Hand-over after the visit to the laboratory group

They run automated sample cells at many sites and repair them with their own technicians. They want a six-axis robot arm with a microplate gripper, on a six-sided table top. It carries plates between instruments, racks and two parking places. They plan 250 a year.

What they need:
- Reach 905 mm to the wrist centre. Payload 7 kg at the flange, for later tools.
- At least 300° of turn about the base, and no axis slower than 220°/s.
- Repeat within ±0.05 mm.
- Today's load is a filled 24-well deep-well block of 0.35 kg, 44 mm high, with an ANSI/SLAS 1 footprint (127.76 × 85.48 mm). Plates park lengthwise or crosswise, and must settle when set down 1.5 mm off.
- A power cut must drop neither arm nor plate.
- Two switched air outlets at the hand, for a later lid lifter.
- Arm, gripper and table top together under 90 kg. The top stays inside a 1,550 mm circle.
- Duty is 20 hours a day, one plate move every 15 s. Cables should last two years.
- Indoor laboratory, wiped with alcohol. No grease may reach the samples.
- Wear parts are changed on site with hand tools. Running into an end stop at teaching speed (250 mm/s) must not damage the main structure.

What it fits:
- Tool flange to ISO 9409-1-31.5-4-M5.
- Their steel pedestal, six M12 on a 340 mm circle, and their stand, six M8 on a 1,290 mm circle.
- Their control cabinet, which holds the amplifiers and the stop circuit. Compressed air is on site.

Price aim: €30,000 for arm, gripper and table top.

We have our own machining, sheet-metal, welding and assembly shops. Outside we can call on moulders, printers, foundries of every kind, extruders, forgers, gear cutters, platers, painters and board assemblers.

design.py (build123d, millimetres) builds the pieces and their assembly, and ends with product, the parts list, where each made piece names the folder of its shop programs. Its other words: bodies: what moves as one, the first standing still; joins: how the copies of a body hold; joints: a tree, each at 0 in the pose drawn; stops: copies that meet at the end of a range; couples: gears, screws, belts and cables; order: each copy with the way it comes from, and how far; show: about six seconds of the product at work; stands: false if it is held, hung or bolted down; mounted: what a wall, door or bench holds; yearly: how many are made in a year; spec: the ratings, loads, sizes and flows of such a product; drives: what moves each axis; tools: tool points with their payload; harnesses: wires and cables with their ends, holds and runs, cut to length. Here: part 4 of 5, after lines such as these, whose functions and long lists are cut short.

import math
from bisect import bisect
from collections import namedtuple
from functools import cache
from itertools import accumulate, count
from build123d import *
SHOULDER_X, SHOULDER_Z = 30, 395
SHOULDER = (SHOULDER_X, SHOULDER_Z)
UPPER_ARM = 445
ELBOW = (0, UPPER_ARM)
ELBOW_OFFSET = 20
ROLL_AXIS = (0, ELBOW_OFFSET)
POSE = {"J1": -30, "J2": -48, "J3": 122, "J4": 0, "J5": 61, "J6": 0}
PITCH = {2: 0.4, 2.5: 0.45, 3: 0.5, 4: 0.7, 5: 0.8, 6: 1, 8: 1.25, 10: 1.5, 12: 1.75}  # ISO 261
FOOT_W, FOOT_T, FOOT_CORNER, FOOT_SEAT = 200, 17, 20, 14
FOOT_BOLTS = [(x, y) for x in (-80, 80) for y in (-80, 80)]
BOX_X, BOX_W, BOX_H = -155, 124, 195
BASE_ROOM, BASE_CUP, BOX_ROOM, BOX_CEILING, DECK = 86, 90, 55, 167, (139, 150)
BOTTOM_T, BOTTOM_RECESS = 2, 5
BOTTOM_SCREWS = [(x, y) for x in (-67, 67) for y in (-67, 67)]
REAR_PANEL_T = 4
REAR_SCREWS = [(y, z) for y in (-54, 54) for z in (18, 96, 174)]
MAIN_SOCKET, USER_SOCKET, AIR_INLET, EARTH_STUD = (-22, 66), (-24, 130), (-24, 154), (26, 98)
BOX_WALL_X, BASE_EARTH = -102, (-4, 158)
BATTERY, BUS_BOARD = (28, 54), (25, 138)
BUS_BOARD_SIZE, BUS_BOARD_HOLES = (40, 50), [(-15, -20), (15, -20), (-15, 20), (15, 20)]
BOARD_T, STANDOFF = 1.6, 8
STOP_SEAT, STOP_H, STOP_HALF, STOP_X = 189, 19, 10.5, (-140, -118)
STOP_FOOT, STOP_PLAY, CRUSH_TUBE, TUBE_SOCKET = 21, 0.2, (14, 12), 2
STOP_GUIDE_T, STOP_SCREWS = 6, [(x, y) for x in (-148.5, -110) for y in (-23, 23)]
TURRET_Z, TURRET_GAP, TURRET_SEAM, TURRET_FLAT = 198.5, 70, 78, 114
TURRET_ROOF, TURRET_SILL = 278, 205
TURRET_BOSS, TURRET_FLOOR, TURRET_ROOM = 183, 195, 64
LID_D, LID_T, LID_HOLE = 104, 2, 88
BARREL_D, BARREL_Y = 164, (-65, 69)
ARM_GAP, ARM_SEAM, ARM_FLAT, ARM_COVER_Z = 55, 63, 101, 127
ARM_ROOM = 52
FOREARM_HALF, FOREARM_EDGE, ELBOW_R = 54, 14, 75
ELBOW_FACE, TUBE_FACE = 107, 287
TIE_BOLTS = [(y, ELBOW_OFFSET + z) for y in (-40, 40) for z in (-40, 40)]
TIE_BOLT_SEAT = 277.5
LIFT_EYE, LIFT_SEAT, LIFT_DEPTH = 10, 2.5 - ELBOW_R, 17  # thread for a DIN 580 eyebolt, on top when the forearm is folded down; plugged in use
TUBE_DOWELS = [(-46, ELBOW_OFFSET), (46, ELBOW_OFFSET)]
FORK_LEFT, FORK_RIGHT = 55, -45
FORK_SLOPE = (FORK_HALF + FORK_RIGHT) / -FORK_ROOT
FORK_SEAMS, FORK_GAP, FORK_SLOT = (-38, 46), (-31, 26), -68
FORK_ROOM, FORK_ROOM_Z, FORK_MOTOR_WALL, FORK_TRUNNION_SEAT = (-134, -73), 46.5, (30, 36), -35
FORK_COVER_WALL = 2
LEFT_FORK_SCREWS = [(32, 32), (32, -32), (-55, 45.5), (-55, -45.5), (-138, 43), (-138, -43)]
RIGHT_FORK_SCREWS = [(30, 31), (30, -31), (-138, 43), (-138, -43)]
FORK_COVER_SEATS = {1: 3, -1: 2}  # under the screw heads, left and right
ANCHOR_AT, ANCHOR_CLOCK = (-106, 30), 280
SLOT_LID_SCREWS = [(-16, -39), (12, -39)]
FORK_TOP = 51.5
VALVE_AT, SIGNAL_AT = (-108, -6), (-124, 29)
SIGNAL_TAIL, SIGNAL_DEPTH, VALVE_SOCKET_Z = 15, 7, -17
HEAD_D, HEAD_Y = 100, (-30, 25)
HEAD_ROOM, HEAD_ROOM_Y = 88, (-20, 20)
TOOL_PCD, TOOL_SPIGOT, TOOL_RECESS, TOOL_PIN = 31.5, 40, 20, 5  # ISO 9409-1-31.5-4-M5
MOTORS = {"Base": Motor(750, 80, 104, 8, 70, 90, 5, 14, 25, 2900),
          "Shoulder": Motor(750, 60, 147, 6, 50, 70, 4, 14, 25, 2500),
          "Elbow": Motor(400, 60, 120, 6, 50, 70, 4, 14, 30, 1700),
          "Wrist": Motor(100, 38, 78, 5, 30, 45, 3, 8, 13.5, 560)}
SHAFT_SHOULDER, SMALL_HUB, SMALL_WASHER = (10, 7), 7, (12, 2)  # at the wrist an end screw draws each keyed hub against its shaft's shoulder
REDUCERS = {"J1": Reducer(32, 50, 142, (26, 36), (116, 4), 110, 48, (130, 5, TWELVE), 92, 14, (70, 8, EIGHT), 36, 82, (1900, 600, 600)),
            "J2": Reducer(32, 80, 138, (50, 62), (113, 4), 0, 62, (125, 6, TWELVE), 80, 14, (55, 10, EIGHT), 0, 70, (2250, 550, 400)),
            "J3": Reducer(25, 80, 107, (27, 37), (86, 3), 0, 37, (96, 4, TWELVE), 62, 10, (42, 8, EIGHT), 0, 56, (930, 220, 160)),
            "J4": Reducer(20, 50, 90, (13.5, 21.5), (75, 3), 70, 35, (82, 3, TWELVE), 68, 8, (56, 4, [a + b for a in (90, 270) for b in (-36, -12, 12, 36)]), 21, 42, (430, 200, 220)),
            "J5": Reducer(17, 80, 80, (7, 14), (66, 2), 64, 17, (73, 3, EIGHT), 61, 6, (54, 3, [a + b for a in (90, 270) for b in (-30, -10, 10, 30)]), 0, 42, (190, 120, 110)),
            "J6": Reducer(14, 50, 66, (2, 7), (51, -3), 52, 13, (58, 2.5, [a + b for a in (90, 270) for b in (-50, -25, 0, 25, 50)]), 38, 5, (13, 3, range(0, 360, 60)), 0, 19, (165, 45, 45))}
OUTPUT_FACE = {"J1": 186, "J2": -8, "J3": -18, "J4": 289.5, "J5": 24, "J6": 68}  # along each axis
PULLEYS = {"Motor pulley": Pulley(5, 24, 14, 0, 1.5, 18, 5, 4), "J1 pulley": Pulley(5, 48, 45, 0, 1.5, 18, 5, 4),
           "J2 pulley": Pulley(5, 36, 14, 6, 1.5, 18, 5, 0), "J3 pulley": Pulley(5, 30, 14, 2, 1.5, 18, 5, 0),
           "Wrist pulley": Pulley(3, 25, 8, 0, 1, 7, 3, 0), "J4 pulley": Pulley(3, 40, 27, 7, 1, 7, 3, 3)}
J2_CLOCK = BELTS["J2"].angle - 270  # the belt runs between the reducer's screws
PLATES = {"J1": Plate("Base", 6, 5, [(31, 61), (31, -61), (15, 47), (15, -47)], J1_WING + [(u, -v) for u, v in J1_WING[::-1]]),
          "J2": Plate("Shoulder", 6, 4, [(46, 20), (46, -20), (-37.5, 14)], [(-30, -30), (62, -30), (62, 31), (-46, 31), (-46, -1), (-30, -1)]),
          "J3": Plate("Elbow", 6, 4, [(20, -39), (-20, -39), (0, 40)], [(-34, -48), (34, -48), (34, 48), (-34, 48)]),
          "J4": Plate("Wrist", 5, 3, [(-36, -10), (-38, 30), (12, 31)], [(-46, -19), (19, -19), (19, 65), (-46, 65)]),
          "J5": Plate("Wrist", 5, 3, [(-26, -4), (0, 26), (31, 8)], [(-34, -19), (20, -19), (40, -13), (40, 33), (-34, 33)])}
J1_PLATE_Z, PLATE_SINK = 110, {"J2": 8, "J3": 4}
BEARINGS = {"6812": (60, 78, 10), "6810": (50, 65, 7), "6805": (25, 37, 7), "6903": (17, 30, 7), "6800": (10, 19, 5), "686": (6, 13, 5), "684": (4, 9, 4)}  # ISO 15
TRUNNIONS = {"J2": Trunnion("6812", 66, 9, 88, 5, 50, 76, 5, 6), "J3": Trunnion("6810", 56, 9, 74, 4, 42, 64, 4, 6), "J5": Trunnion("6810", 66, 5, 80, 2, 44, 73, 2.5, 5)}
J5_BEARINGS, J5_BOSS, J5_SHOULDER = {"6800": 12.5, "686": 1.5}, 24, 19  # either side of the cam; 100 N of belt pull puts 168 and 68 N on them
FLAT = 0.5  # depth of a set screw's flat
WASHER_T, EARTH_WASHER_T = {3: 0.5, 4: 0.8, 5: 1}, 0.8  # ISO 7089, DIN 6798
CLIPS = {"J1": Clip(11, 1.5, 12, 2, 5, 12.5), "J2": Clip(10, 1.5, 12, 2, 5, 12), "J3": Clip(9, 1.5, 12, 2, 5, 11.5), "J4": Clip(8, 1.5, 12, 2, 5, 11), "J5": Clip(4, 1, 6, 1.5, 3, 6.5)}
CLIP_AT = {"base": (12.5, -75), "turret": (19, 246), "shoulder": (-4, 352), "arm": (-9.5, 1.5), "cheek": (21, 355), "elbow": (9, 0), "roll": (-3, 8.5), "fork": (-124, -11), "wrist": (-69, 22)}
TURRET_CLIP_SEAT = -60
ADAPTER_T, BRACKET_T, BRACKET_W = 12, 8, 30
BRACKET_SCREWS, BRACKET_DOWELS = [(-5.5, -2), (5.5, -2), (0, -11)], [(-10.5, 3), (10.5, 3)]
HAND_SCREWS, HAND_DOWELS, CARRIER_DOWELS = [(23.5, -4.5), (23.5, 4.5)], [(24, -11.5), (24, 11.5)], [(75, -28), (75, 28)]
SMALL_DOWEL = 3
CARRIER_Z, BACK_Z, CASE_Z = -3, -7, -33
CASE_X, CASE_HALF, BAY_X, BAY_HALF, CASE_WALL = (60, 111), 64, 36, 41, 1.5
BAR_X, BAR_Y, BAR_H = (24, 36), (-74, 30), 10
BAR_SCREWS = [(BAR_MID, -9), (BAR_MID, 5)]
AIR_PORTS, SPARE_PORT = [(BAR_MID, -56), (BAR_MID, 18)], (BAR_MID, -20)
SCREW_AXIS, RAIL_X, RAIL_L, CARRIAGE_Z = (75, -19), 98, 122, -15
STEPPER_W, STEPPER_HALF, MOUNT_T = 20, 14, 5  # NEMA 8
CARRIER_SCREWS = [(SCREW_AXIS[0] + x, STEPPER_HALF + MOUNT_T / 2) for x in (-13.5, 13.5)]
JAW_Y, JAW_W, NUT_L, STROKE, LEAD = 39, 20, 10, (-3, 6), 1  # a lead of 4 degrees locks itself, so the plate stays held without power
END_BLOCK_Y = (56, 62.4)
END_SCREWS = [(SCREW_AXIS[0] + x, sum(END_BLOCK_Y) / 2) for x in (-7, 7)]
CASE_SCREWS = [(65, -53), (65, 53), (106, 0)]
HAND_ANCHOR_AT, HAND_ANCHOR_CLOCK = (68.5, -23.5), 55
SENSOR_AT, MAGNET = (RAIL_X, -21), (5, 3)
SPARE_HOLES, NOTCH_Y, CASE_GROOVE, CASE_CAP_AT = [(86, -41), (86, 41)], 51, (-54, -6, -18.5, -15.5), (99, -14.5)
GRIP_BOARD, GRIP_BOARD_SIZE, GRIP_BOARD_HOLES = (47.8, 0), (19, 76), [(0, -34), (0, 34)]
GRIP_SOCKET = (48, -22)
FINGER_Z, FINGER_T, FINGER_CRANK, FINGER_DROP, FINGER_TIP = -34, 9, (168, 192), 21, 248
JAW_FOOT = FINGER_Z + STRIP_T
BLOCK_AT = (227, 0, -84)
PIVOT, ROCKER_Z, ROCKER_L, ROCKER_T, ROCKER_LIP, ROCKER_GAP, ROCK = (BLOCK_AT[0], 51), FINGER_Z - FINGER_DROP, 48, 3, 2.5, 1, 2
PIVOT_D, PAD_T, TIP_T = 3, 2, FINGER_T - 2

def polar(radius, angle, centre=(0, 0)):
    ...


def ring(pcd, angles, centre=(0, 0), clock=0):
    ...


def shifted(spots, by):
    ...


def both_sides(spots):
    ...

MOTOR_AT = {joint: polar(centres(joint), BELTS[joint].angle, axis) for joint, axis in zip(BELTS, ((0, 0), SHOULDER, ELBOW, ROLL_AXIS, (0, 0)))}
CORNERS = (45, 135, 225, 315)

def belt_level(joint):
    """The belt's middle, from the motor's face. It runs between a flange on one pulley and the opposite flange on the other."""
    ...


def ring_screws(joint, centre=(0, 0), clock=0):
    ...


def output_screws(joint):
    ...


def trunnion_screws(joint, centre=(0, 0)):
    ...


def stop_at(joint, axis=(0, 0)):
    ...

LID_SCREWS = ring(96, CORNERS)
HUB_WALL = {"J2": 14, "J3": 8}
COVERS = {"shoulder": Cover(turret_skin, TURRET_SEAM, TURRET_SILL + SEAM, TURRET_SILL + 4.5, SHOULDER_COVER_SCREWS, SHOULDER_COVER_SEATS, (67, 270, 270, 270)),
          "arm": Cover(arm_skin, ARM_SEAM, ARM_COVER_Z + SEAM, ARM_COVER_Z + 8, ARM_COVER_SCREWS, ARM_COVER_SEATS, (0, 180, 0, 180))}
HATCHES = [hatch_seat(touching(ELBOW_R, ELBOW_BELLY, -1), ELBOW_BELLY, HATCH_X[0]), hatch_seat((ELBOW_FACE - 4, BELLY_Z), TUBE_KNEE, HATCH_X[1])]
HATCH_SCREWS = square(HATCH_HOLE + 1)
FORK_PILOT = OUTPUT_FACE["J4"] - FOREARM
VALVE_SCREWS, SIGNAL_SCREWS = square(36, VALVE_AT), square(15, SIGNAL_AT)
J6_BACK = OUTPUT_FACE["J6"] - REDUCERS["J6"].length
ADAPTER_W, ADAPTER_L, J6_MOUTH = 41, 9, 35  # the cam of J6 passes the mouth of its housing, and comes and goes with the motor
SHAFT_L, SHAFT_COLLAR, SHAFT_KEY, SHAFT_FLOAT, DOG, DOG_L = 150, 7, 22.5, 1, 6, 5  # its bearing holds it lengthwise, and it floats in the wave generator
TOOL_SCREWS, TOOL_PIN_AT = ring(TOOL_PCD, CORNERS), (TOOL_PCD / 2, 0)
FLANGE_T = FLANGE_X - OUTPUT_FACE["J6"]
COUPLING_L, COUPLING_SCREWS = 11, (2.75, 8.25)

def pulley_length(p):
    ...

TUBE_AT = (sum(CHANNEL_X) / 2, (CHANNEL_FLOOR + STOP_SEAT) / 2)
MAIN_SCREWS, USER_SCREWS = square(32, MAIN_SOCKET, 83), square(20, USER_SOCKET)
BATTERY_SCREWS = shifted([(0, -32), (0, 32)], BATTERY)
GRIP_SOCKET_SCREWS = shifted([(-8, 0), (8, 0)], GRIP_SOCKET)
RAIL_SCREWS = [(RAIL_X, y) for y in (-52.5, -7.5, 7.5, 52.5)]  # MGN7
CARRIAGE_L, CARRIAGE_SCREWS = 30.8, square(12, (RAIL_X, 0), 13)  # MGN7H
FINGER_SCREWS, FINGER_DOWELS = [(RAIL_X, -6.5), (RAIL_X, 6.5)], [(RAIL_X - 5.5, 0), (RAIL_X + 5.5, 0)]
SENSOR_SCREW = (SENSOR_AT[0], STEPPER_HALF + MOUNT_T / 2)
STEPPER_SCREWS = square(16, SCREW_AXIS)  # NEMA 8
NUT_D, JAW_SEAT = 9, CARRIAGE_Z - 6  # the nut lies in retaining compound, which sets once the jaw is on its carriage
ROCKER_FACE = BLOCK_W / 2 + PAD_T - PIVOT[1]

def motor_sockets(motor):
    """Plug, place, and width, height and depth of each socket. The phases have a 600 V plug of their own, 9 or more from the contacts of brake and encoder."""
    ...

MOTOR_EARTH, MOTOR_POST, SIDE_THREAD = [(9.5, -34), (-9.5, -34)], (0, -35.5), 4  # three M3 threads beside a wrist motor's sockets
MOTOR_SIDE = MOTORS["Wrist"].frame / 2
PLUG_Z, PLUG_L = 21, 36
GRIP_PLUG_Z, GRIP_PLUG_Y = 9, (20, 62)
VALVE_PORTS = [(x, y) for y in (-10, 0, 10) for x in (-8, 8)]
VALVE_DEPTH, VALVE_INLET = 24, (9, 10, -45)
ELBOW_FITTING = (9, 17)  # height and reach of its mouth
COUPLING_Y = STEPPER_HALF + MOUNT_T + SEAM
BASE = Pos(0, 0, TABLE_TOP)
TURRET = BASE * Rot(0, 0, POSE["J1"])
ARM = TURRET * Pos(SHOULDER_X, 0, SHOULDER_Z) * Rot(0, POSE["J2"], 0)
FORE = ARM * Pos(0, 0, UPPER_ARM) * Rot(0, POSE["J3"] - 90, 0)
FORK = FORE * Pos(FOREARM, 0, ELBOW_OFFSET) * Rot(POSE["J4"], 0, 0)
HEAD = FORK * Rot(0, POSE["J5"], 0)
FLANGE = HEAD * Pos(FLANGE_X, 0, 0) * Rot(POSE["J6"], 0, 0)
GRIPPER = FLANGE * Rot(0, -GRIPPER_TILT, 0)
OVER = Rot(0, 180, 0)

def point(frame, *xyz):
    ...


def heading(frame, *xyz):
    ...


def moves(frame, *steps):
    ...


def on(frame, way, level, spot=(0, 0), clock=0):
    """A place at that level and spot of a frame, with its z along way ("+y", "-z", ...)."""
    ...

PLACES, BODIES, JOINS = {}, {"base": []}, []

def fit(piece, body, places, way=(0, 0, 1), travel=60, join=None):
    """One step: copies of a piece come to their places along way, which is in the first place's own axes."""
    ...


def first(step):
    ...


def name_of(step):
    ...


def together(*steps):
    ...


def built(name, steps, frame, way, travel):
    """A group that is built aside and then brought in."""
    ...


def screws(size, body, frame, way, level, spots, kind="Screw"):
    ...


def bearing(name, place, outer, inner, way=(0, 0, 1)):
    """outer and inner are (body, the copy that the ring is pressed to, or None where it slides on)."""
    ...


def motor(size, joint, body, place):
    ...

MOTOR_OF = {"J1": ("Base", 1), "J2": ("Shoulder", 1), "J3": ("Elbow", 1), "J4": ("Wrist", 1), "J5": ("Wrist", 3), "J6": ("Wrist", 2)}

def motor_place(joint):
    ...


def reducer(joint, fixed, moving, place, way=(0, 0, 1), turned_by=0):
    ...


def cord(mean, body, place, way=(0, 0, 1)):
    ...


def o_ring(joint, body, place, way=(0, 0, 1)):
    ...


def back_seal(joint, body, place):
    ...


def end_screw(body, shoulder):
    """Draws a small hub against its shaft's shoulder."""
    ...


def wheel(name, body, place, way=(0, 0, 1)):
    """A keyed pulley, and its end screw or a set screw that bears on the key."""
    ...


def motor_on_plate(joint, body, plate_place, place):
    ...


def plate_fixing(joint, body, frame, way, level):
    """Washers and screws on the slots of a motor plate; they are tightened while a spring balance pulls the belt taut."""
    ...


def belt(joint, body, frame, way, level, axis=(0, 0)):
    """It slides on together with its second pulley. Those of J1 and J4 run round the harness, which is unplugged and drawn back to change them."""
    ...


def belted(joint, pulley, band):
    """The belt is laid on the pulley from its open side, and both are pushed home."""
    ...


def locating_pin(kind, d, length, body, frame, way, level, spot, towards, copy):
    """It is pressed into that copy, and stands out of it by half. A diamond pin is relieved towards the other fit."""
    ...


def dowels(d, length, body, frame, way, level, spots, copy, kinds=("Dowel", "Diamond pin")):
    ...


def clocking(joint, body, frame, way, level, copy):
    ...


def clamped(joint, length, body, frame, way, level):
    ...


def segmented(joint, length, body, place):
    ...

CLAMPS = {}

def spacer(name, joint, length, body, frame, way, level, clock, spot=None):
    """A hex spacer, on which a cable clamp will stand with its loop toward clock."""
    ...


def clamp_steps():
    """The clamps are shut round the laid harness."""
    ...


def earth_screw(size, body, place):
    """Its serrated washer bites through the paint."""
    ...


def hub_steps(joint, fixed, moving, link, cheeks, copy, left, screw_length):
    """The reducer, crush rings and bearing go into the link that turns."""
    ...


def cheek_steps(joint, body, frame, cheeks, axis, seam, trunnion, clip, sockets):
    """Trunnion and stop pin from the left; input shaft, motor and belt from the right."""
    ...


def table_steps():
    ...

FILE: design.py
def base_steps():
    unit, under = on(BASE, "-z", OUTPUT_FACE["J1"]), on(BASE, "+z", J1_PLATE_Z, MOTOR_AT["J1"])
    drive = motor_on_plate("J1", "base", under, under * Rot(0, 0, 180))
    drive += [spacer("base", "J1", 25, "base", motor_place("J1"), "-x", -MOTORS["Base"].frame / 2, 180), belt("J1", "base", BASE, "+z", J1_PLATE_Z + belt_level("J1"))]
    turret = [first(fit("Turret", "turret", TURRET)), clocking("J1", "turret", TURRET, "-z", OUTPUT_FACE["J1"], "Turret-1"),
              fit("Base guide tube", "turret", on(TURRET, "-z", TURRET_FLOOR + 6), travel=100, join=("Turret-1", "press"))]
    stop = [first(fit("Stop block", "base", BASE)),
            *[fit("Crush tube", "base", on(BASE, way, side * (STOP_FOOT - TUBE_SOCKET), TUBE_AT), travel=12) for way, side in (("+y", 1), ("-y", -1))]]
    return [first(fit("Base", "base", BASE)),
            *built("J1 gear", [first(reducer("J1", "base", "turret", unit, turned_by=-POSE["J1"])), *wheel("J1 pulley", "J1 input", unit * Pos(0, 0, REDUCERS["J1"].length + 1))], BASE, (0, 0, 1), 120),
            screws("5x20", "base", unit, "-z", REDUCERS["J1"].flange[0], ring_screws("J1")),
            *built("J1 drive", drive, BASE, (0, 0, -1), 160),
            *plate_fixing("J1", "base", BASE, "-z", J1_PLATE_Z),
            fit("Tie mount", "base", on(BASE, "+y", -BOX_ROOM, BOX_MOUNT), travel=8, join=("Base-1", "glue")) | {"path": [[0, 12, 0], [-80, 0, 0]]},
            *earth_screw("4x6", "base", on(BASE, "-x", BOX_WALL_X, BASE_EARTH)),
            *built("stop with tubes", stop, BASE, (0, 0, 1), 40),
            fit("Stop guide", "base", on(BASE, "+z", STOP_SEAT)), screws("5x16", "base", BASE, "+z", STOP_SEAT + STOP_GUIDE_T, STOP_SCREWS, "Button screw"),
            o_ring("J1", "turret", unit, (0, 0, -1)),
            *built("turret with tube", turret, BASE, (0, 0, 1), 100),
            *clamped("J1", 25, "turret", TURRET, "+z", TURRET_FLOOR),
            spacer("turret", "J1", 55, "turret", TURRET, "+y", TURRET_CLIP_SEAT, 180),
            fit("Turret lid", "turret", on(TURRET, "+z", TURRET_ROOF)), screws("3x8", "turret", TURRET, "+z", TURRET_ROOF + LID_T, LID_SCREWS, "Button screw")]


def shoulder_steps():
    cheeks = TURRET * Pos(SHOULDER_X, 0, SHOULDER_Z) * Rot(0, -J2_CLOCK, 0)
    link = [first(fit("Upper arm", "upper arm", ARM)),
            fit("Tie mount", "upper arm", ARM_MOUNT, join=("Upper arm-1", "glue")) | {"path": moves(ARM, (0, -12, 0), (0, 0, 40), (0, 60, 0))},
            fit("Lip seal", "upper arm", on(ARM, "+y", BARREL_Y[0]), (0, 0, -1), join=("Upper arm-1", "press")),
            *hub_steps("J2", "turret", "upper arm", ARM, cheeks, "Upper arm-1", BARREL_Y[1], 30),
            fit("Seal ring", "turret", on(cheeks, "+y", -TURRET_GAP), (0, 0, -1), join=("J2 reducer housing-1", "press"))]
    return [*built("upper arm with reducer", link, TURRET, (0, 0, 1), 200),
            *cheek_steps("J2", "turret", TURRET, cheeks, SHOULDER, TURRET_SEAM, "Shoulder trunnion", "shoulder", 0),
            spacer("arm", "J2", 85, "upper arm", ARM, "+y", OUTPUT_FACE["J2"] + HUB_WALL["J2"], -135)]


def elbow_steps():
    cheeks, journal = ARM * Pos(0, 0, UPPER_ARM), on(FORE, "+x", ELBOW_FACE - BEARINGS["6805"][2], ROLL_AXIS)
    front = on(FORE, "+x", ELBOW_FACE, MOTOR_AT["J4"])
    link = [first(fit("Elbow housing", "forearm", FORE)), *hub_steps("J3", "upper arm", "forearm", FORE, cheeks, "Elbow housing-1", FOREARM_HALF, 20)]
    roll_pulley, set_screw = wheel("J4 pulley", "J4 input", on(FORE, "+x", ELBOW_FACE + SHAFT_COLLAR + pulley_length(PULLEYS["J4 pulley"]), ROLL_AXIS) * OVER, (0, 0, -1))
    return [*built("elbow with reducer", link, ARM, (0, 0, 1), 200),
            *cheek_steps("J3", "upper arm", ARM, cheeks, ELBOW, ARM_SEAM, "Elbow trunnion", "cheek", -90),
            *[spacer(name, joint, length, "forearm", FORE, "+y", OUTPUT_FACE["J3"] + HUB_WALL["J3"], clock) for name, joint, length, clock in (("roll", "J4", 12, -90), ("elbow", "J3", 90, -30))],
            *built("J4 shaft", [first(fit("Drive shaft", "J4 input", journal)), bearing("6805", journal, ("forearm", None), ("J4 input", "Drive shaft-1"), (0, 0, -1)),
                                fit("Small key", "J4 input", journal * Pos(0, 0, SHAFT_KEY), (0, 1, 0), 20)], FORE, (1, 0, 0), 40),
            *built("J4 drive", motor_on_plate("J4", "forearm", front, front * Rot(0, 0, -90)), FORE, (1, 0, 0), 260),
            *plate_fixing("J4", "forearm", FORE, "+x", ELBOW_FACE + PLATES["J4"].thickness),
            *belted("J4", roll_pulley, belt("J4", "forearm", FORE, "+x", ELBOW_FACE + belt_level("J4"), ROLL_AXIS)), set_screw,
            dowels(5, 10, "forearm", FORE, "+x", ELBOW_FACE - 0.5, TUBE_DOWELS, "Elbow housing-1"),
            screws(f"{LIFT_EYE}x10", "forearm", FORE, "-x", LIFT_SEAT, [(0, 0)], "Set screw"),
            fit("Forearm tube", "forearm", FORE, (1, 0, 0), 200),
            screws("6x180", "forearm", FORE, "+x", TIE_BOLT_SEAT, TIE_BOLTS, "Tie bolt")]


def wrist_steps():
    roll, pitch, spindle = on(FORK, "-x", FORK_PILOT), on(FORK, "+y", OUTPUT_FACE["J5"]), on(HEAD, "-x", OUTPUT_FACE["J6"])
    last, wall, m = on(HEAD, "+x", J6_BACK - ADAPTER_L, clock=180), FORK_MOTOR_WALL[1], MOTORS["Wrist"]
    pitch_gear = together(reducer("J5", "fork", "head", pitch, turned_by=POSE["J5"]), fit("J5 input seal", "fork", pitch * Pos(0, 0, J5_BEARINGS["6800"]) * OVER),
                          *[bearing(name, pitch * Pos(0, 0, J5_BEARINGS[name]), (body, None), ("J5 input", None)) for name, body in (("6800", "fork"), ("686", "head"))])
    head = [first(fit("Wrist head", "head", HEAD)), o_ring("J5", "head", pitch)]
    fork = [first(fit("Wrist fork", "fork", FORK)), clocking("J4", "fork", FORK, "-x", FORK_PILOT, "Wrist fork-1"),
            fit("Roll guide tube", "fork", on(FORK, "-x", FORK_ROOM[0]), join=("Wrist fork-1", "press"))]
    flange = [first(fit("Tool flange", "gripper", on(FLANGE, "+x", -FLANGE_T))), clocking("J6", "gripper", FLANGE, "-x", -FLANGE_T, "Tool flange-1")]
    pitch_pulley, *pitch_screw = wheel("Wrist pulley", "J5 input", pitch * Pos(0, 0, J5_SHOULDER + pulley_length(PULLEYS["Wrist pulley"])) * OVER, (0, 0, -1))
    spindle_motor = [first(motor("Wrist", "J6", "head", last)), cord(m.pilot + 1, "head", last), fit("Motor adapter", "head", last),
                     fit("J6 wave generator", "J6 motor", spindle, (0, 0, -1)), *end_screw("J6 motor", last * Pos(0, 0, SHAFT_SHOULDER[1]))]
    spindle_drive = [first(together(fit("J6 reducer housing", "head", spindle), fit("J6 flexspline", "gripper", spindle))), back_seal("J6", "head", spindle),
                     *built("J6 motor with cam", spindle_motor, spindle, (0, 0, 1), 30), screws("3x18", "head", last, "-z", -m.flange, ring(m.pcd, CORNERS))]
    CLAMPS["wrist"] = ("J5", "fork", on(FORK, "-y", FORK_SEAMS[0], CLIP_AT["wrist"], 180))
    return [reducer("J4", "forearm", "fork", roll, (0, 0, -1)),
            screws("3x16", "forearm", roll, "-z", REDUCERS["J4"].flange[0], ring_screws("J4")),
            o_ring("J4", "fork", roll, (0, 0, -1)),
            *built("fork with tube", fork, FORK, (1, 0, 0), 220),
            *segmented("J4", 14, "fork", on(FORK, "+x", FORK_ROOM[0])),
            spacer("fork", "J4", 25, "fork", FORK, "-y", FORK_MOTOR_WALL[0] - 1, 90),
            fit("Slot lid", "fork", FORK, (1, 0, 0), 140), screws("3x6", "fork", FORK, "+x", FORK_SLOT + LID_T, SLOT_LID_SCREWS, "Button screw"),
            *built("wrist head", head, FORK, (1, 0, 0), 120),
            clocking("J5", "head", HEAD, "+y", OUTPUT_FACE["J5"], "Wrist head-1"), pitch_gear,
            screws("3x12", "fork", pitch, "+z", REDUCERS["J5"].flange[1], ring_screws("J5")),
            *segmented("J5", 10, "head", on(HEAD, "-y", HEAD_ROOM_Y[1])),
            bearing("6810", on(HEAD, "+y", HEAD_Y[0]), ("head", "Wrist head-1"), ("fork", None), (0, 0, -1)),
            fit("Wrist trunnion", "fork", on(FORK, "+y", FORK_TRUNNION_SEAT - TRUNNIONS["J5"].flange), (0, 0, -1)),
            screws("2.5x6", "fork", FORK, "-y", FORK_TRUNNION_SEAT - TRUNNIONS["J5"].flange, trunnion_screws("J5"), "Button screw"),
            fit("Stop screw", "fork", on(FORK, "-y", FORK_SEAMS[0] - 1.3, stop_at("J5")), travel=20),
            *built("J6 drive", spindle_drive, HEAD, (1, 0, 0), 120),
            screws("2.5x10", "head", spindle, "-z", REDUCERS["J6"].flange[0], ring_screws("J6")),
            o_ring("J6", "gripper", spindle, (0, 0, -1)),
            *built("flange with dowels", flange, FLANGE, (1, 0, 0), 60),
            screws("3x8", "gripper", FLANGE, "+x", 4 - FLANGE_T, output_screws("J6")),
            *built("J5 drive", motor_on_plate("J5", "fork", on(FORK, "-y", wall + PLATES["J5"].thickness, MOTOR_AT["J5"]), on(FORK, "+y", wall, MOTOR_AT["J5"], -90)), FORK, (0, 1, 0), 120),
            *plate_fixing("J5", "fork", FORK, "+y", wall + PLATES["J5"].thickness),
            *belted("J5", pitch_pulley, belt("J5", "fork", FORK, "-y", wall + belt_level("J5"))), *pitch_screw,
            *[step for joint, body, side in (("J4", "forearm", 0), ("J5", "fork", 1), ("J6", "head", 0)) for step in earth_screw("3x4", body, on(motor_place(joint), "+x", MOTOR_SIDE, MOTOR_EARTH[side]))],
            spacer("head", "J5", 15, "head", last, "+x", MOTOR_SIDE, 90, MOTOR_POST),
            fit("Valve block", "fork", VALVES, travel=80), fit("Signal socket", "fork", on(FORK, "+z", FORK_TOP, SIGNAL_AT)),
            screws("2.5x6", "fork", FORK, "+z", FORK_TOP + 2, VALVE_SCREWS + SIGNAL_SCREWS)]


def panel_steps():
    outside = BOX_X - REAR_PANEL_T
    standoffs = shifted(BUS_BOARD_HOLES, BUS_BOARD)
    panel = [first(fit("Rear panel", "base", on(BASE, "+x", outside))),
             fit("Standoff", "base", [on(BASE, "+x", outside, spot) for spot in standoffs], join=("Rear panel-1", "press")),
             fit("Encoder bus board", "base", on(BASE, "+x", outside + STANDOFF, BUS_BOARD)), screws("3x6", "base", BASE, "+x", outside + STANDOFF + BOARD_T, standoffs, "Button screw"),
             fit("Battery", "base", on(BASE, "-x", outside, BATTERY)), screws("3x6", "base", BASE, "-x", outside - 2, BATTERY_SCREWS, "Button screw"),
             *earth_screw("4x6", "base", on(BASE, "+x", BOX_X, EARTH_STUD)),
             fit("Main socket", "base", on(BASE, "-x", outside, MAIN_SOCKET)), screws("4x8", "base", BASE, "-x", outside - 4, MAIN_SCREWS, "Button screw"),
             fit("User socket", "base", on(BASE, "-x", outside, USER_SOCKET)), screws("3x6", "base", BASE, "-x", outside - 2, USER_SCREWS, "Button screw"),
             fit("Air inlet", "base", on(BASE, "-x", outside, AIR_INLET)), fit("Lock nut", "base", on(BASE, "+x", BOX_X, AIR_INLET))]
    return [*built("connector panel", panel, BASE, (-1, 0, 0), 60), screws("4x10", "base", BASE, "-x", outside, REAR_SCREWS)]


def anchor(body, place, length):
    """A screwed saddle takes the pull of the coiled lead at each of its ends."""
    return [fit("Tie saddle", body, place), fit(f"Button screw M3x{length}", body, place * Pos(0, 0, 2))]


def cover_steps():
    inside = ANCHOR * Pos(0, 0, -FORK_COVER_WALL) * OVER
    steps = [fit("Bottom plate", "base", on(BASE, "+z", BOTTOM_RECESS - BOTTOM_T), (0, 0, -1)), screws("4x8", "base", BASE, "-z", BOTTOM_RECESS - BOTTOM_T, BOTTOM_SCREWS, "Button screw")]
    for lid in (FORE * seat_plane.location for seat_plane in HATCHES):
        steps += [{**first(step), "path": moves(lid, (0, 0, 16), (100, 0, 12))} for step in (fit("Hatch lid", "forearm", lid), screws("3x8", "forearm", lid, "+z", LID_T, HATCH_SCREWS, "Button screw"))]
    for side, sign, way, fork_screws, seam in (("Left", 1, "+y", LEFT_FORK_SCREWS, FORK_SEAMS[1]), ("Right", -1, "-y", RIGHT_FORK_SCREWS, FORK_SEAMS[0])):
        for which, body, frame in (("shoulder", "turret", TURRET), ("arm", "upper arm", ARM)):
            cover = COVERS[which]
            steps.append(fit(f"{side} {which} cover", body, frame, (0, sign, 0)))
            for level in sorted(set(cover.seats)):
                steps.append(screws(f"4x{level - cover.seam + 7}", body, frame, way, sign * level, [spot for spot, at in zip(cover.screws, cover.seats) if at == level]))
        cover = fit(f"{side} fork cover", "fork", FORK, (0, sign, 0))
        steps += [cover] if sign > 0 else built("cover with anchor", [first(cover), *anchor("fork", ANCHOR, 10), fit("Washer M3", "fork", inside), fit("Anchor nut", "fork", inside * Pos(0, 0, WASHER_T[3]))], FORK, (0, -1, 0), 60)
        steps.append(screws("2.5x8", "fork", FORK, way, seam + FORK_COVER_SEATS[sign] * sign, fork_screws))
    return steps


def gripper_steps():
    along = lambda sign, level: on(GRIPPER, "+y" if sign > 0 else "-y", sign * level, SCREW_AXIS, 90 - 90 * sign)
    stepper, body, rotor = along(1, 0), "gripper", "gripper motor"
    spindle = [first(fit("Stepper mount", body, GRIPPER)), together(fit("Stepper", body, stepper, (0, 0, -1)), fit("Stepper rotor", rotor, stepper)),
               screws("2x8", body, GRIPPER, "+y", STEPPER_HALF + MOUNT_T, STEPPER_SCREWS),
               fit("Jaw sensor", body, on(GRIPPER, "+y", SENSOR_Y, SENSOR_AT)), fit("Set screw M3x4", body, on(GRIPPER, "-z", SENSOR_AT[1] - 2 - 4, SENSOR_SCREW), travel=12)]
    fingers, under = [], []
    for side, sign in (("Left", 1), ("Right", -1)):
        jaw_place, moving = GRIPPER * Pos(0, sign * JAW_Y, 0), f"{side.lower()} finger"
        jaw = fit("Jaw", moving, jaw_place, (0, sign, 0))
        jaw_steps = [jaw] if sign < 0 else built("jaw with magnet", [first(jaw), fit("Magnet", moving, on(jaw_place, "-y", MAGNET[1] - JAW_W / 2, SENSOR_AT), join=(name_of(jaw), "glue"))], GRIPPER, (0, 1, 0), 60)
        block = fit("End block", body, GRIPPER * Pos(SCREW_AXIS[0], sign * END_SCREWS[0][1], SCREW_AXIS[1]) * Rot(0, 0, 90 + 90 * sign), (0, -1, 0))
        spindle += [fit("Coupling", rotor, along(sign, COUPLING_Y)),
                    together(fit(f"{side} lead screw", rotor, along(sign, 0)), fit(f"{side} lead nut", moving, along(sign, JAW_Y - NUT_L / 2), join=(name_of(jaw), "glue"))),
                    fit("Set screw M3x4", rotor, [on(along(sign, COUPLING_Y), "+y", 2 - FLAT + 4, (0, z)) for z in COUPLING_SCREWS], travel=20), *jaw_steps,
                    bearing("684", along(sign, END_BLOCK_Y[0]), (body, name_of(block)), (rotor, None)), block]
        under.append(screws("2x8", moving, jaw_place, "-z", JAW_SEAT, CARRIAGE_SCREWS))
        pivot, rocking = on(GRIPPER, "+z", ROCKER_Z, (PIVOT[0], sign * PIVOT[1]), 90 - 90 * sign), f"{side.lower()} rocker"
        rocker = fit("Rocker", rocking, pivot, travel=20)
        fingers += [dowels(SMALL_DOWEL, 8, moving, jaw_place, "-z", JAW_FOOT, FINGER_DOWELS, name_of(jaw)),
                    fit("Slot strip", moving, jaw_place, (0, 0, -1), 20),
                    fit(f"{side} finger", moving, GRIPPER, (0, 0, -1)), screws("3x16", moving, jaw_place, "-z", FINGER_Z - FINGER_T, FINGER_SCREWS), rocker, fit("Pivot screw", moving, pivot, travel=14),
                    fit("Finger pad", rocking, on(pivot, "-y", ROCKER_FACE, (0, (ROCKER_T - TIP_T) / 2)), travel=20, join=(name_of(rocker), "glue"))]  # silicone adhesive
    hand = [first(fit("Back plate", body, GRIPPER)),
            fit("Standoff", body, [on(GRIPPER, "-z", CARRIER_Z, spot) for spot in shifted(GRIP_BOARD_HOLES, GRIP_BOARD)], join=("Back plate-1", "press")),
            together(fit("Rail", body, GRIPPER, (0, 0, -1)), fit("Carriage", "left finger", GRIPPER * Pos(0, JAW_Y, 0)), fit("Carriage", "right finger", GRIPPER * Pos(0, -JAW_Y, 0))),
            {**screws("2x5", body, GRIPPER, "-z", BACK_Z - 2.5, RAIL_SCREWS), "aside": {f"Carriage-{n}": [8 * v for v in heading(GRIPPER, 0, sign, 0)] for n, sign in ((1, -1), (2, 1))}},
            *built("gripper spindle", spindle, GRIPPER, (0, 0, -1), 60), *under,
            screws("2.5x8", body, GRIPPER, "+z", CARRIER_Z, both_sides(END_SCREWS)),
            dowels(SMALL_DOWEL, 6, body, GRIPPER, "+z", CARRIER_Z, CARRIER_DOWELS, "Back plate-1"),
            fit("Carrier plate", body, GRIPPER), screws("2.5x12", body, GRIPPER, "+z", 0, CARRIER_SCREWS), screws("2.5x6", body, GRIPPER, "+z", 0, both_sides(CARRIER_SCREWS)[2:]),
            fit("Gripper socket", body, GRIPPER_SOCKET), screws("2.5x8", body, GRIPPER, "+z", 2, GRIP_SOCKET_SCREWS),
            fit("Gripper board", body, on(GRIPPER, "-z", CARRIER_Z - STANDOFF, GRIP_BOARD), join=("Gripper socket-1", "solder")),
            screws("3x6", body, GRIPPER, "-z", CARRIER_Z - STANDOFF - BOARD_T, shifted(GRIP_BOARD_HOLES, GRIP_BOARD), "Button screw"),
            fit("Gripper case", body, GRIPPER, (0, 0, -1)), screws("2.5x10", body, GRIPPER, "+z", CARRIER_Z, CASE_SCREWS),
            fit("Case cap", body, on(GRIPPER, "-y", -CASE_HALF, CASE_CAP_AT), join=("Gripper case-1", "snap")), *fingers,
            *built("bracket with dowels", [first(fit("Bracket", body, GRIPPER)), dowels(SMALL_DOWEL, 6, body, GRIPPER, "+z", CARRIER_Z, HAND_DOWELS, "Bracket-1")], GRIPPER, (0, 0, -1), 40),
            screws("3x8", body, GRIPPER, "+z", 0, HAND_SCREWS, "Sunk screw")]
    adapter = [first(fit("Flange adapter", body, on(FLANGE, "+x", -3))), locating_pin("Diamond pin", TOOL_PIN, 10, body, FLANGE, "-x", 1, TOOL_PIN_AT, (0, 0), "Flange adapter-1")]
    return [*built("adapter with pin", adapter, FLANGE, (1, 0, 0), 60),
            screws("5x12", body, FLANGE, "+x", ADAPTER_T - 6, TOOL_SCREWS),
            dowels(SMALL_DOWEL, 8, body, FLANGE, "+x", ADAPTER_T, BRACKET_DOWELS, "Flange adapter-1"),
            *built("hand", hand, FLANGE, (1, 0, 0), 60), screws("4x16", body, FLANGE, "+x", ADAPTER_T + BRACKET_T, BRACKET_SCREWS),
            *built("air bar", [first(fit("Air bar", body, GRIPPER)), fit("Air plug", body, [on(GRIPPER, "-z", 0, spot) for spot in AIR_PORTS])], GRIPPER, (0, 0, 1), 14), screws("4x14", body, GRIPPER, "+z", BAR_H - 4, BAR_SCREWS),
            fit("Air elbow", body, BAR_FITTINGS, travel=14), fit("Air plug", body, on(GRIPPER, "+z", BAR_H, SPARE_PORT), travel=14),
            fit("Air plug", "fork", [on(VALVES, "+z", 2, spot) for spot in VALVE_PORTS[2:]]), fit("Air elbow", "fork", VALVE_FITTINGS),
            *anchor(body, HAND_ANCHOR, 8), fit("Tie mount", body, HAND_MOUNT, join=("Carrier plate-1", "glue")),
            fit("Signal plug", "fork", SIGNAL_PLUG, join=("Signal socket-1", "press")),
            together(fit("Gripper plug nut", body, GRIPPER_SOCKET, (0, 1, 0), join=("Gripper socket-1", "press")), fit("Gripper plug", body, GRIPPER_SOCKET)),
            fit("Well block", body, GRIPPER * Pos(*BLOCK_AT), (1, 0, 0), 120)]


SENSOR_Y, SENSOR_L = 5.5, 20  # reads the jaw's magnet over the whole stroke: home, a stall, a plate or none
VALVES = on(FORK, "+z", FORK_TOP, VALVE_AT)
VALVE_FITTINGS = [on(VALVES, "+z", 2, spot, 230) for spot in VALVE_PORTS[:2]]
BAR_FITTINGS = [on(GRIPPER, "+z", BAR_H, spot, clock) for spot, clock in zip(AIR_PORTS, (-10, 80))]
SIGNAL_PLUG = on(FORK, "+z", FORK_TOP, SIGNAL_AT, -90)
BOX_MOUNT = (-128, 96)
ANCHOR_FACE = on(Pos(0, FORK_RIGHT, 0) * Rot(0, 0, math.degrees(math.atan(FORK_SLOPE))), "-y", 0, ANCHOR_AT, ANCHOR_CLOCK)
ANCHOR = FORK * ANCHOR_FACE
ARM_MOUNT = on(ARM, "-y", ARM_ROOM, (-10, 148), 90)
HAND_ANCHOR, HAND_MOUNT = on(GRIPPER, "-y", -CASE_HALF, HAND_ANCHOR_AT, HAND_ANCHOR_CLOCK), on(GRIPPER, "+z", 0, (93, 4))
GRIPPER_SOCKET = on(GRIPPER, "+z", 0, GRIP_SOCKET)

ORDER = [*table_steps(),
         *built("arm", [*base_steps(), *shoulder_steps(), *elbow_steps(), *wrist_steps(), *panel_steps(), *clamp_steps(), *cover_steps()], BASE, (0, 0, 1), 60),
         *[{**first(fit(piece, "base", on(BASE, "+z", level, (x, y)))), "path": [[0, 0, 36], [0, y, 0]]}
           for piece, level in (("Washer M10", FOOT_SEAT), ("Screw M10x30", FOOT_SEAT + 2)) for x, y in FOOT_BOLTS],
         *gripper_steps()]


# ================================================================ wiring inside the arm
# The controller, with the six servo amplifiers, the brake outputs and the two-channel stop circuit that cuts both, stands in its own cabinet.
# Rails: motor phases, 200 V, from the amplifiers: 4.1 A (12.3 peak) for J1 and J2, 2.4 A (7.2) for J3, 0.9 A (2.7) for J4 to J6.
#        Brakes, 24 V from one output each: 0.4 A for J1 to J3, 0.3 A for J4 to J6; they close when it is cut.
#        Encoders, 5 V 0.4 A from the controller through the encoder bus board, and 3.6 V from the battery behind its fuse, a Schottky diode and 10 ohms (3.3 V at 6 mA);
#        each has a screened RS-485 pair of its own to its amplifier, which terminates it and earths the screen.
#        Tool, 24 V 0.6 A and an RS-485 pair from the controller's I/O, which is fused at 1.3 A, on user lines 1 to 4; valves, 24 V 20 mA from six of its outputs.
#        Earth reaches the rear panel, the base and the three wrist motors at screws of their own (0.06 ohm to the last), the other motors in their plugs, and each link through its motor.
# A screwed clamp grips the harness on both sides of each joint; between the two its members lie loose, without a sleeve.
# J1 and J4 twist it on a straight stretch along their axes, by 170 degrees in 200 mm and 270 in 300; no member there is over 2 across, and each bears 900 degrees a metre.
# At J2, J3 and J5 it lies in a flat loop round the axis, which winds and unwinds without twist.
# "Feedback" joins the main socket's screened module to the board. "Arm" leads from there, the main and user sockets and the air inlet to the motors, brakes and encoders of J1 to J3,
# and to four couplings under the left arm cover. "Forearm" goes on from these to J4 to J6, the valves and the signal socket, so either half is renewed alone.
# "Tool" leads on to the gripper board and the air bar; "Stepper" from that board's two bridges to the motor, and "Sensor" from its input to the jaw sensor.
def spot_on(frame, at, **ways):
    return {"at": point(frame, *at), **{word: heading(frame, *way) for word, way in ways.items()}}


def led(frame, *spots):
    return [point(frame, *spot) for spot in spots]


def solder_cups(copy, place, spots):
    return {"on": copy, "by": "solder", **spot_on(place, (0, 0, 0), out=(0, 0, 1)), "pins": {str(k + 1): point(place, *spot, 0) for k, spot in enumerate(spots)}}


def earth_ring(piece, number, out):
    return {"on": f"{piece}-{number}", "by": "ring " + piece.split()[-1][:2], "at": point(PLACES[piece][number - 1], 0, 0, 0), "out": out, "row": heading(PLACES[piece][number - 1], 0, 0, 1)}


def gripped(name, way):
    joint, _, place = CLAMPS[name]
    c = CLIPS[joint]
    return {"by": f"Cable clamp {c.bore}-{PLACES[f'Cable clamp {c.bore}'].index(place) + 1}", **spot_on(place, (c.offset, 0, c.bore / 2 + c.wall), along=(0, way, 0))}


def coiled(frame, axis, y, start, step, radii):
    """Points of a flat loop round a joint's axis."""
    return led(frame, *[(x, y, z) for k, radius in enumerate(radii) for x, z in [polar(radius, start + k * step, axis)]])


def motor_ends(joint):
    (size, number), place = MOTOR_OF[joint], motor_place(joint)
    ends = {f"{joint} {what}": {"on": f"{size} motor brake-{number}", "by": plug, **spot_on(place, (MOTORS[size].frame / 2, *spot), out=X, row=Y)}
            for what, (plug, spot, *_) in motor_sockets(MOTORS[size]).items()}
    return ends | ({f"{joint} earth": earth_ring("Earth screw M3x4", int(joint[1]) - 3, heading(place, *DOWN))} if size == "Wrist" else {})


def coupling_ends(other, way):
    return {name: {"by": plug, "body": "upper arm", "mates": f"{other}.{name}", **spot_on(ARM, (x, *COUPLINGS_AT), out=(0, 0, way), row=X)} for name, (plug, x) in COUPLINGS.items()}


def motor_wires(joint):
    """Three phases, and the earth of the larger motors."""
    size, number = MOTOR_OF[joint][0], int(joint[1])
    gauge, amps = {750: (20, 4.1), 400: (22, 2.4), 100: (26, 0.9)}[MOTORS[size].watts]
    lines = [(f"{joint}_{phase}", 3 * number - 2 + k, colour, amps) for k, (phase, colour) in enumerate(zip("UVW", ("red", "white", "black")))] + [("PE", 18 + number, "green-yellow", 0)] * (size != "Wrist")
    return [[net, f"main.{pole}", f"{joint} power.{pin}", f"AWG{gauge} PTFE flex 600 V {colour}", load] for pin, (net, pole, colour, load) in enumerate(lines, 1)]


def brake_wires(joint):
    load = 0.3 if joint in WRIST_AXES else 0.4
    return [[f"{joint}_{net}", f"main.{POWER_POLES + 2 * int(joint[1]) - 2 + pin}", f"{joint} brake.{pin}", colour, load] for pin, (net, colour) in enumerate((("BRAKE", "yellow"), ("BRAKE_0V", "blue")), 1)]


def encoder_wires(joint):
    lines = [("V5", "red", 0.06), ("ENC_0V", "black", 0.06), ("VBAT", "orange", 0.001), (f"{joint}_A", "green", 0.02), (f"{joint}_B", "violet", 0.02), ("SCREEN", "grey", 0)]
    return [[net, f"{joint} bus.{pin}", f"{joint} encoder.{pin}", colour, load] for net, pin, _, colour, load in cores(lines)]


def twisted(wires, mm2, d, kind="twisted"):
    """Wires between the same two ends, laid up as one cable."""
    (start, _), (end, _) = (wires[0][k].split(".") for k in (1, 2))
    return {"kind": f"{len(wires)}x{mm2} {kind} PTFE robot cable", "d": d, "from": start, "to": end,
            "cores": [[net, here.split(".")[1], there.split(".")[1], kind.split()[-1], load] for net, here, there, kind, load in wires]}


def signal_cables(joints):
    """For each motor: the brake's pair, the encoder's supply, and its screened data pair."""
    return [cable for joint in joints for cable in (twisted(brake_wires(joint), 0.08, 1.5), twisted(encoder_wires(joint)[:3], 0.05, 1.4), twisted(encoder_wires(joint)[3:], 0.05, 1.5, "screened twisted-pair"))]


def parted(coupling, cables):
    """The cables as far as a coupling, and those that go on from it."""
    pins, near, far = count(1), [], []
    for cable in cables:
        lines = [(str(next(pins)), *core) for core in cable["cores"]]
        near.append({**cable, "to": coupling, "cores": [[net, here, pin, *rest] for pin, net, here, _, *rest in lines]})
        far.append({**cable, "from": coupling, "cores": [[net, pin, there, *rest] for pin, net, _, there, *rest in lines]})
    return near, far


def bus_wires():
    lines = [("ENC_5V", "red", 0.4), ("ENC_0V", "black", 0.4), *[(f"{joint}_{line}", colour, 0.02) for joint in MOTOR_OF for line, colour in (("A", "green"), ("B", "violet"))], ("SCREEN", "grey", 0)]
    return [[net, f"module.{pin}", f"bus.{pin}", f"AWG28 PTFE {colour}", load] for net, pin, _, colour, load in cores(lines)]


def cores(lines):
    return [[net, str(pin), str(pin), colour, load] for pin, (net, colour, load) in enumerate(lines, 1)]


def earth_wires(*legs):
    return [["PE", start, end, f"AWG{awg} PTFE flex green-yellow"] for start, end, awg in legs]


def hose(start, end, kind, d):
    return {"kind": kind, "d": d, "from": start, "to": end}


def covered(cover, *via):
    return {"via": list(via), "cover": cover}


X, Y, Z, DOWN = (1, 0, 0), (0, 1, 0), (0, 0, 1), (0, 0, -1)
TOOL_LINES = [("+24V", "brown", 0.6), ("TOOL_A", "white", 0.02), ("GND", "blue", 0.6), ("TOOL_B", "black", 0.02)]
USER_LINES = TOOL_LINES + [(f"USER_{n}", "grey", 0.1) for n in range(5, 11)]
ARM_AXES, WRIST_AXES = ("J1", "J2", "J3"), ("J4", "J5", "J6")
POWER_POLES, MAIN_GRID = 23, [(5 * u - 12.5, 5 * v - 15) for v in range(7) for u in range(6)]  # an empty row parts them from the brakes' twelve
COUPLINGS, COUPLINGS_AT = {"hoses": ("fitting", -52), "phases": ("Micro-Fit 2x5", -37), "feedback": ("DF11 2x12", -13), "lines": ("DF11 2x9", 13)}, (75, 240)
USER_WIRES = [[net, f"user.{pin}", f"signal.{pin}", colour, load] for net, pin, _, colour, load in cores(USER_LINES)]
VALVE_WIRES = [[f"VALVE_{pin}" if pin < 7 else "VALVE_24V", f"user.{10 + pin}", f"valves.{pin}", "pink", 0.06] for pin in range(1, 8)]
WRIST_CABLES = [parted("phases", [twisted(motor_wires(joint), 0.14, 1.9, "twisted 600 V") for joint in WRIST_AXES]), parted("feedback", signal_cables(WRIST_AXES)),
                parted("lines", [*[twisted([USER_WIRES[pin - 1] for pin in pair], 0.08, 1.5) for pair in ((1, 3), (2, 4), (5, 6), (7, 8), (9, 10))], twisted(VALVE_WIRES[:4], 0.05, 1.5), twisted(VALVE_WIRES[4:], 0.05, 1.4)])]
ARM_HARNESS = {
    "name": "Arm", "after": "Signal socket-1",
    "ends": {"main": solder_cups("Main socket-1", on(BASE, "+x", BOX_X + 3, MAIN_SOCKET) * Pos(0, -11, 0), MAIN_GRID[:POWER_POLES] + MAIN_GRID[-12:]),
             "user": solder_cups("User socket-1", on(BASE, "+x", BOX_X + 4, USER_SOCKET), ring(13, range(0, 360, 36)) + ring(6.5, range(0, 360, 60)) + [(0, 0)]),
             "air": {"on": "Air inlet-1", "by": "fitting", **spot_on(BASE, (BOX_X + 11, *AIR_INLET), out=X)},
             "base earth": earth_ring("Earth screw M4x6", 1, [0, 0, -1]), "earth": earth_ring("Earth screw M4x6", 2, [0, -1, 0]),
             **{f"{joint} bus": {"board": "Encoder bus board-1", "ref": joint, "keyed": "by numbered sleeves, and leads cut to length"} for joint in MOTOR_OF},
             **{name: end for joint in ARM_AXES for name, end in motor_ends(joint).items()}, **coupling_ends("Forearm", -1)},
    "holds": {"board": spot_on(BASE, (-120, -2, 124), along=(0, -1, -0.1)),
              "box": {"tie": "Tie mount-1", **spot_on(BASE, (-128, -44, 96), along=DOWN)},
              "base": gripped("base", 1), "turret": gripped("turret", 1),
              "J2 branch": {"body": "turret", **spot_on(TURRET, (20, 50, 254), along=Y)},
              "shoulder": gripped("shoulder", 1), "arm": gripped("arm", 1), "barrel": {"tie": "Hex spacer 5x85-1", **spot_on(ARM, (-0.5, 59, 7), along=(0, -1, 0))},
              "J3 branch": {"tie": "Tie mount-2", **spot_on(ARM_MOUNT, (0, 0, 10.5), along=X)}},
    "runs": [*[[f"{joint} bus", length, "board"] for joint, length in zip(MOTOR_OF, (35, 47, 39, 51, 45, 57))],
             covered("braid", "board", 65, *led(BASE, (-122, -30, 120)), "box"),
             covered("braid", "user", 82, *led(BASE, (-132, -36, 122)), "box"), ["air", 92, *led(BASE, (-122, -32, 140)), "box"],
             covered("braid", "main", 110, *led(BASE, (-126, -20, 74), (-124, -24, 106), (-126, -36, 114)), "box"), ["earth", 75, *led(BASE, (-140, 2, 84)), "main"],
             ["base earth", 85, *led(BASE, (-112, -12, 138), (-116, -36, 126)), "box"],
             covered("braid", "box", 215, *led(BASE, (-122, -47.5, 55), (-90, -47.5, 30), (-45, -48, 20), (-14, -24, 13), (-3, -5, 16)), "base"),
             covered("braid", "main", 85, "J1 power"), ["main", 88, *led(BASE, (-132, -24, 30)), "J1 brake"], ["board", 115, *led(BASE, (-122, -12, 108), (-132, 8, 55)), "J1 encoder"],
             ["base", 215, *led(BASE, (0, 0, 92), (0, 0, 124), (3, 0, 195)), "turret"],
             covered("braid", "turret", 66, *led(TURRET, (11, 16, 267)), "J2 branch"),
             ["J2 branch", 53, *led(TURRET, (20, 26, 240)), "J2 power"], ["J2 branch", 39, "J2 encoder"], ["J2 branch", 34, "J2 brake"],
             covered("braid", "J2 branch", 135, *led(TURRET, (16, 76, 258), (0, 89, 295)), "shoulder"),
             ["shoulder", 350, *coiled(TURRET, SHOULDER, 97, 180, -45, (53, 55, 55, 55, 53, 49, 41, 31)), "arm"],
             covered("braid", "arm", 56, *led(ARM, (-1, 88, 17)), "barrel", 160, *led(ARM, (0, 38, 20), (-5, 34, 80)), "J3 branch"),
             ["J3 branch", 68, "J3 power"], ["J3 branch", 65, "J3 encoder"], ["J3 branch", 65, "J3 brake"],
             *[covered("braid", "J3 branch", length, *led(ARM, (x / 2 - 3, 56, 180)), name) for (name, (_, x)), length in zip(COUPLINGS.items(), (116, 101, 101, 106))]],
    "wires": [*[wire for joint in ARM_AXES for wire in motor_wires(joint)], *earth_wires(("main.22", "earth.1", 18), ("main.23", "base earth.1", 18), ("base earth.1", "phases.10", 18))],
    "cables": [*signal_cables(ARM_AXES), *[cable for near, _ in WRIST_CABLES for cable in near], *[hose("air", "hoses", "black soft PU hose 2x1.2", 2)] * 3]}
FOREARM_HARNESS = {
    "name": "Forearm", "after": "Signal socket-1",
    "ends": {**coupling_ends("Arm", 1), **{name: end for joint in WRIST_AXES for name, end in motor_ends(joint).items()},
             "valves": {"on": "Valve block-1", "by": "JST GH 7", **spot_on(VALVES, (0, -14, VALVE_SOCKET_Z), out=(0, -1, 0), row=X)},
             "valve air": {"on": "Valve block-1", "by": "fitting", **spot_on(VALVES, (VALVE_INLET[0] - 3.75, *VALVE_INLET[1:]), out=(-1, 0, 0))},
             "signal": {"on": "Signal socket-1", "by": "DF11 2x5", **spot_on(FORK, (*SIGNAL_AT, FORK_TOP - SIGNAL_DEPTH), out=DOWN, row=X)}},
    "holds": {"cheek": gripped("cheek", -1), "elbow": gripped("elbow", -1),
              "J4 branch": {"tie": "Hex spacer 5x90-1", **spot_on(FORE, (0, 46, 4), along=(0, -1, 0))},
              "roll": gripped("roll", 1), "fork": gripped("fork", -1), "wrist": gripped("wrist", 1), "head": gripped("head", -1)},
    "runs": [*[covered("braid", name, length, "cheek") for name, length in zip(COUPLINGS, (146, 136, 127, 119))],
             ["cheek", 405, *coiled(ARM, ELBOW, 83, 0, 45, (48, 53, 55, 53, 49, 56, 60, 48, 29)), "elbow"],
             covered("braid", "elbow", 60, *led(FORE, (3, 78, 16)), "J4 branch"),
             ["J4 branch", 140, *led(FORE, (-2, 10, -20), (16, 8, -45), (42, 8, -59)), "J4 power"],
             ["J4 branch", 132, *led(FORE, (-2, 11, -20), (15, 12, -45), (38, 14, -61)), "J4 encoder"],
             ["J4 branch", 127, *led(FORE, (-2, 12, -20), (15, 16, -45), (38, 18, -58)), "J4 brake"],
             ["J4 branch", 122, *led(FORE, (-2, 14, -20), (18, 20, -42), (38, 25, -46)), "J4 earth"],
             covered("braid", "J4 branch", 95, *led(FORE, (-14, 24, -1), (-34, 13, 6), (-26, 8, 19)), "roll"),
             ["roll", 313, *led(FORE, (80, 0, ELBOW_OFFSET), (110, 0, ELBOW_OFFSET), (280, 0, ELBOW_OFFSET)), "fork"],
             ["fork", 24, "valve air"], ["fork", 64, *led(FORK, (-110, -16, 14), (-108, -30, 26)), "valves"], ["fork", 68, *led(FORK, (-110, 16, 14), (-122, 28, 26)), "signal"],
             ["fork", 37, *led(FORK, (-105, -7, 9)), "J5 power"], ["fork", 41, *led(FORK, (-106, -10, 8)), "J5 encoder"], ["fork", 44, *led(FORK, (-108, -12, 6)), "J5 brake"],
             ["fork", 68, *led(FORK, (-108, -14, 10), (-109, -29, 2)), "J5 earth"],
             ["fork", 90, *led(FORK, (-106, -16, 12), (-94, -36, 26), (-84, -41, 36)), "wrist"],
             ["wrist", 168, *led(FORK, (-68, -41, -10), (-44, -41, -20), (-22, -40, 2)), *coiled(FORK, (0, 0), -38.5, 120, -60, (19, 18, 17)), "head"],
             ["head", 38, *led(HEAD, (9, -37, -12), (2, -35, -4)), "J6 power"], ["head", 44, *led(HEAD, (6, -35, -15), (-6, -32, -7)), "J6 encoder"],
             ["head", 44, *led(HEAD, (6, -34, -15), (-6, -31, -9)), "J6 brake"], ["head", 50, *led(HEAD, (4, -33, -17), (-8, -25, -13)), "J6 earth"]],
    "wires": earth_wires(("phases.10", "J4 earth.1", 18), ("J4 earth.1", "J5 earth.1", 18), ("J5 earth.1", "J6 earth.1", 20)),
    "cables": [*[cable for _, far in WRIST_CABLES for cable in far], *[hose("hoses", "valve air", "black soft PU hose 2x1.2", 2)] * 3]}
FEEDBACK_HARNESS = {
    "name": "Feedback", "after": "Main socket-1",
    "ends": {"module": solder_cups("Main socket-1", on(BASE, "+x", BOX_X + 3, MAIN_SOCKET) * Pos(0, 21, 0), [(2.5 * u - 8.75, 3 * v - 1.5) for u in range(8) for v in range(2)][:15]),
             "bus": {"board": "Encoder bus board-1", "ref": "J7"}},
    "runs": [["module", 85, *led(BASE, (-134, 0, 108)), "bus"]],
    "wires": [*bus_wires()[:2], bus_wires()[-1]],
    "cables": [twisted(bus_wires()[k:k + 2], 0.05, 1.8, "screened twisted-pair") for k in range(2, 14, 2)]}
BATTERY_HARNESS = {
    "name": "Battery", "after": "Battery-1",
    "ends": {"cells": {"on": "Battery-1", "by": "lead", **spot_on(BASE, (BOX_X + 6, BATTERY[0] + 12, BATTERY[1] + 28), out=Z, row=Y)}, "board": {"board": "Encoder bus board-1", "ref": "J8"}},
    "runs": [covered("twisted", "cells", 70, *led(BASE, (-132, 42, 114)), "board")],
    "wires": [["CELL", "cells.1", "board.1", "AWG26 red", 0.01], ["ENC_0V", "cells.2", "board.2", "AWG26 black", 0.01]]}
FITTING_MOUTH = (ELBOW_FITTING[1], 0, ELBOW_FITTING[0])
TOOL_HARNESS = {
    "name": "Tool", "after": "Gripper plug-1",
    "ends": {"wrist": {"on": "Signal socket-1", "drawn": "Signal plug-1", "by": "M12 10", **spot_on(SIGNAL_PLUG, (PLUG_L, 0, PLUG_Z), out=X)},
             "hand": {"on": "Gripper socket-1", "drawn": "Gripper plug-1", "by": "M8 4", **spot_on(GRIPPER_SOCKET, (0, GRIP_PLUG_Y[1], GRIP_PLUG_Z), out=Y)},
             **{name: {"on": f"Air elbow-{n}", "by": "fitting", **spot_on(PLACES["Air elbow"][n - 1], FITTING_MOUTH, out=X)} for n, name in enumerate(("bar A", "bar B", "valve A", "valve B"), 1)}},
    "holds": {"anchor": {"tie": "Tie saddle-1", **spot_on(ANCHOR, (10, 0, 10), along=X)},
              "right": {"tie": "Tie saddle-2", **spot_on(HAND_ANCHOR, (10, 0, 10), along=X)},
              "left": {"tie": "Tie mount-3", **spot_on(HAND_MOUNT, (0, 0, 8.5), along=Y)}},
    "runs": [["wrist", 95, *led(FORK, (-122, -36, 68), (-112, -57, 48)), "anchor"],
             ["valve A", 275, *led(FORK, (-160, -62, 78), (-208, -76, 92), (-226, -88, 92), (-200, -98, 84), (-146, -88, 66), (-114, -68, 46)), "anchor"],
             ["valve B", 290, *led(FORK, (-142, -72, 74), (-195, -90, 90), (-214, -102, 88), (-190, -112, 78), (-140, -98, 62), (-112, -72, 44)), "anchor"],
             covered("conduit 13", "anchor", 320, *led(TURRET, (35, -75, 797), (54, -75, 760), (97, -75, 735), (149, -75, 724), (195, -75, 730)), "right"),
             ["right", 66, *led(GRIPPER, (81, -72, 6), (66, -64, 19)), "bar A"],
             covered("braid", "right", 100, *led(GRIPPER, (86, -68, 5), (93, -42, 11)), "left"),
             ["left", 96, *led(GRIPPER, (86, 44, 8), (62, 57, 9)), "hand"], ["left", 104, *led(GRIPPER, (84, 44, 14), (52, 55, 19)), "bar B"]],
    "cables": [{"kind": "4x0.14 coiled robot cable", "d": 3.9, "from": "wrist", "to": "hand", "cores": cores(TOOL_LINES)},
               *[hose(f"valve {line}", f"bar {line}", "black coiled PU hose 4x2.5", 4) for line in "AB"]]}
STEPPER_HARNESS = {
    "name": "Stepper", "after": "Gripper board-1",
    "ends": {"bridges": {"board": "Gripper board-1", "ref": "J2"},
             "stepper": {"on": "Stepper-1", "by": "lead", "pitch": 1.2, **spot_on(GRIPPER, (SCREW_AXIS[0] - STEPPER_W / 2, -8, -22), out=(-1, 0, 0), row=Y)}},
    "runs": [["stepper", 40, *led(GRIPPER, (50, 4, -24)), "bridges"]],
    "wires": [[net, f"bridges.{pin}", f"stepper.{pin}", f"AWG28 PTFE {colour}", 0.6] for pin, (net, colour) in enumerate((("A1", "black"), ("A2", "green"), ("B1", "red"), ("B2", "blue")), 1)]}
SENSOR_HARNESS = {
    "name": "Sensor", "after": "Gripper board-1",
    "ends": {"input": {"board": "Gripper board-1", "ref": "J3"},
             "sensor": {"on": "Jaw sensor-1", "by": "lead", "pitch": 1, **spot_on(GRIPPER, (SENSOR_AT[0], SENSOR_Y, SENSOR_AT[1]), out=(0, -1, 0), row=Z)}},
    "holds": {"case": {"by": "glue", "on": "Stepper-1", **spot_on(GRIPPER, (SCREW_AXIS[0], -4, -29.9), along=(-1, 0, 0))}},
    "runs": [["sensor", 33, *led(GRIPPER, (93, -3, -27)), "case", 56, *led(GRIPPER, (55, 4, -28), (54, 18, -28)), "input"]],
    "wires": [[net, f"input.{pin}", f"sensor.{pin}", f"AWG30 PTFE {colour}", 0.01] for pin, (net, colour) in enumerate((("+5V", "brown"), ("GND", "blue"), ("JAW", "black")), 1)]}
HARNESSES = [ARM_HARNESS, FOREARM_HARNESS, FEEDBACK_HARNESS, BATTERY_HARNESS, TOOL_HARNESS, STEPPER_HARNESS, SENSOR_HARNESS]

# ================================================================ pieces
WHITE = "#f2f3f5 paint"
BLACK, GREY = "#2a2a2c paint", "#4c4944 paint"
CAST, BAR, SHEET = "aluminium A356", "aluminium 6061-T6", "aluminium 5052-H32"


def made(material, finish, *names):
    return {name: {"folder": name.lower().replace(" ", "_"), "material": material, "finish": finish} for name in names}


def bought(what, finish, material, grams, threads=None):
    return {"bought": what, "finish": finish, "material": material, "grams": round(grams, 1), **({"threads": threads} if threads else {})}


def inner_threads(m, spots, start, end):
    return [{"male": False, "d": m, "pitch": PITCH[m], "from": [*spot, start], "to": [*spot, end]} for spot in spots]


def outer_thread(m, length):
    return [{"male": True, "d": m, "pitch": PITCH[m], "from": [0, 0, 0], "to": [0, 0, -length]}]
